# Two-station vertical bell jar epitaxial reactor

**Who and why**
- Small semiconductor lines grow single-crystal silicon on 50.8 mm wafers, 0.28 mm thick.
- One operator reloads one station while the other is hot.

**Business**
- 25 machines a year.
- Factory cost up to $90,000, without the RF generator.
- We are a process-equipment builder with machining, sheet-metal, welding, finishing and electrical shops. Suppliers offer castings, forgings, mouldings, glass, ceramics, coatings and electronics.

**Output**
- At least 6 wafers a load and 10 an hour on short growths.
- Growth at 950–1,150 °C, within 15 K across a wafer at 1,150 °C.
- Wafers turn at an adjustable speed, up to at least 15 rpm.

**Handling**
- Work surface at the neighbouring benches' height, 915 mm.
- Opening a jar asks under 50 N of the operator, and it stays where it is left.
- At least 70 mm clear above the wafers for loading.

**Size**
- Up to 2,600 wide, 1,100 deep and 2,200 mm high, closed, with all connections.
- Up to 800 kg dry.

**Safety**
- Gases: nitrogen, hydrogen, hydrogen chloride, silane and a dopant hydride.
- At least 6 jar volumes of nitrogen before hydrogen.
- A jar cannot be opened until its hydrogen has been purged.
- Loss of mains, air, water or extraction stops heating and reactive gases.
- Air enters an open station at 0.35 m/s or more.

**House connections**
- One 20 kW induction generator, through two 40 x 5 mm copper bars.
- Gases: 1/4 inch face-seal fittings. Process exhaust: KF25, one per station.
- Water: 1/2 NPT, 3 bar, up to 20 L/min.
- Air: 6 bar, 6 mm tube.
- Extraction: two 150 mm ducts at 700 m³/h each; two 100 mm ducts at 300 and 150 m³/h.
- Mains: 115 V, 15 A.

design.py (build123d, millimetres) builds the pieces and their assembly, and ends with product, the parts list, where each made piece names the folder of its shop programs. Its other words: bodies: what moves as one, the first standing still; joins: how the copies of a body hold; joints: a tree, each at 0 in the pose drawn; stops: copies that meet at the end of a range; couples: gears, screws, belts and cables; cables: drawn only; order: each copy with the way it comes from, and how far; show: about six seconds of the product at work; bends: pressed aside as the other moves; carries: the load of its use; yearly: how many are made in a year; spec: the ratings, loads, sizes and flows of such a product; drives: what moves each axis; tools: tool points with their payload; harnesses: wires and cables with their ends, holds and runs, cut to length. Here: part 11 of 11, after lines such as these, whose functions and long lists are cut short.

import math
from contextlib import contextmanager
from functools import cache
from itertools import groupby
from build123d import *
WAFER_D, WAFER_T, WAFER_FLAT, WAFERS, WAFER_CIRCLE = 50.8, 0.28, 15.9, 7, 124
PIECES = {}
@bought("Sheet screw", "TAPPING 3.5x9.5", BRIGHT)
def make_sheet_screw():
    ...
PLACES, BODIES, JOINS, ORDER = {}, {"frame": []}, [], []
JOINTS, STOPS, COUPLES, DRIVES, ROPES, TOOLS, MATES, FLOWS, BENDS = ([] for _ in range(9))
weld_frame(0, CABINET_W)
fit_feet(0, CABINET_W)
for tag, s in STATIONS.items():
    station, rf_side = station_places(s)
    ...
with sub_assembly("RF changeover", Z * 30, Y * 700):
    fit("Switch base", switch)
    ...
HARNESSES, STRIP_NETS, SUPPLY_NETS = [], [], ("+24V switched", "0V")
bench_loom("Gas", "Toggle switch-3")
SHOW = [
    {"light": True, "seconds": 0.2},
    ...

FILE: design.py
product = {
    "name": "Dual-station vertical bell jar epitaxial reactor",
    "yearly": 25,
    "pieces": PIECES,
    "bodies": BODIES,
    "joins": JOINS,
    "joints": JOINTS,
    "stops": STOPS,
    "couples": COUPLES,
    "bends": BENDS,
    "drives": DRIVES,
    "tools": TOOLS,
    # 115 V, 15 A at the inlet: isolator, then a breaker each for the 24 V supply, the four hood lamps and the controller (Mains)
    # 24 V, 5 A, through its breaker and the contactor that the stop button drops: relays, timers and horn (Chassis wiring);
    #   buttons, selectors, lamps and meters (Process and Gas panel looms); their two plugs, the pilot valves and the gas flow switches (Console loom);
    #   gear motors, pyrometers, heat limits, cut-outs, the cabinet's sensors, and the lock, seat, jar, water, door and RF duct switches (Cabinet loom);
    #   speed boards, shield switches and the sensors of gas box and ducts (Header loom); each board's knobs, lamp and fuse (Rotation control)
    # RF, 20 kW, from a generator that stands apart: by its duct to the changeover and one coil; enable and demand by the Generator cable
    # Air, 6 bar: pilot valve bank to the gas valves, locks and changeover. Water: manifolds to the coils, and by the bus bars to the plates
    "cables": ROPES,
    "harnesses": HARNESSES,
    "order": ORDER,
    "show": SHOW,
    "carries": [{"on": ["Writing shelf-1"], "newtons": 100}, {"on": ["Counter-1"], "newtons": 300}],
    "spec": {
        "size": [2270, None, None],
        "grams": 640000,
        "volts": 115,
        "watts": 600,  # the controls; the 20 kW generator stands apart
        "wafer": WAFER_D,
        "range_c": [900, 1200],
        "rpm": 20,
        "meets": ["H2", "HCl", "SiH4"],
        "mates": MATES,
        "flows": FLOWS,
    },
}
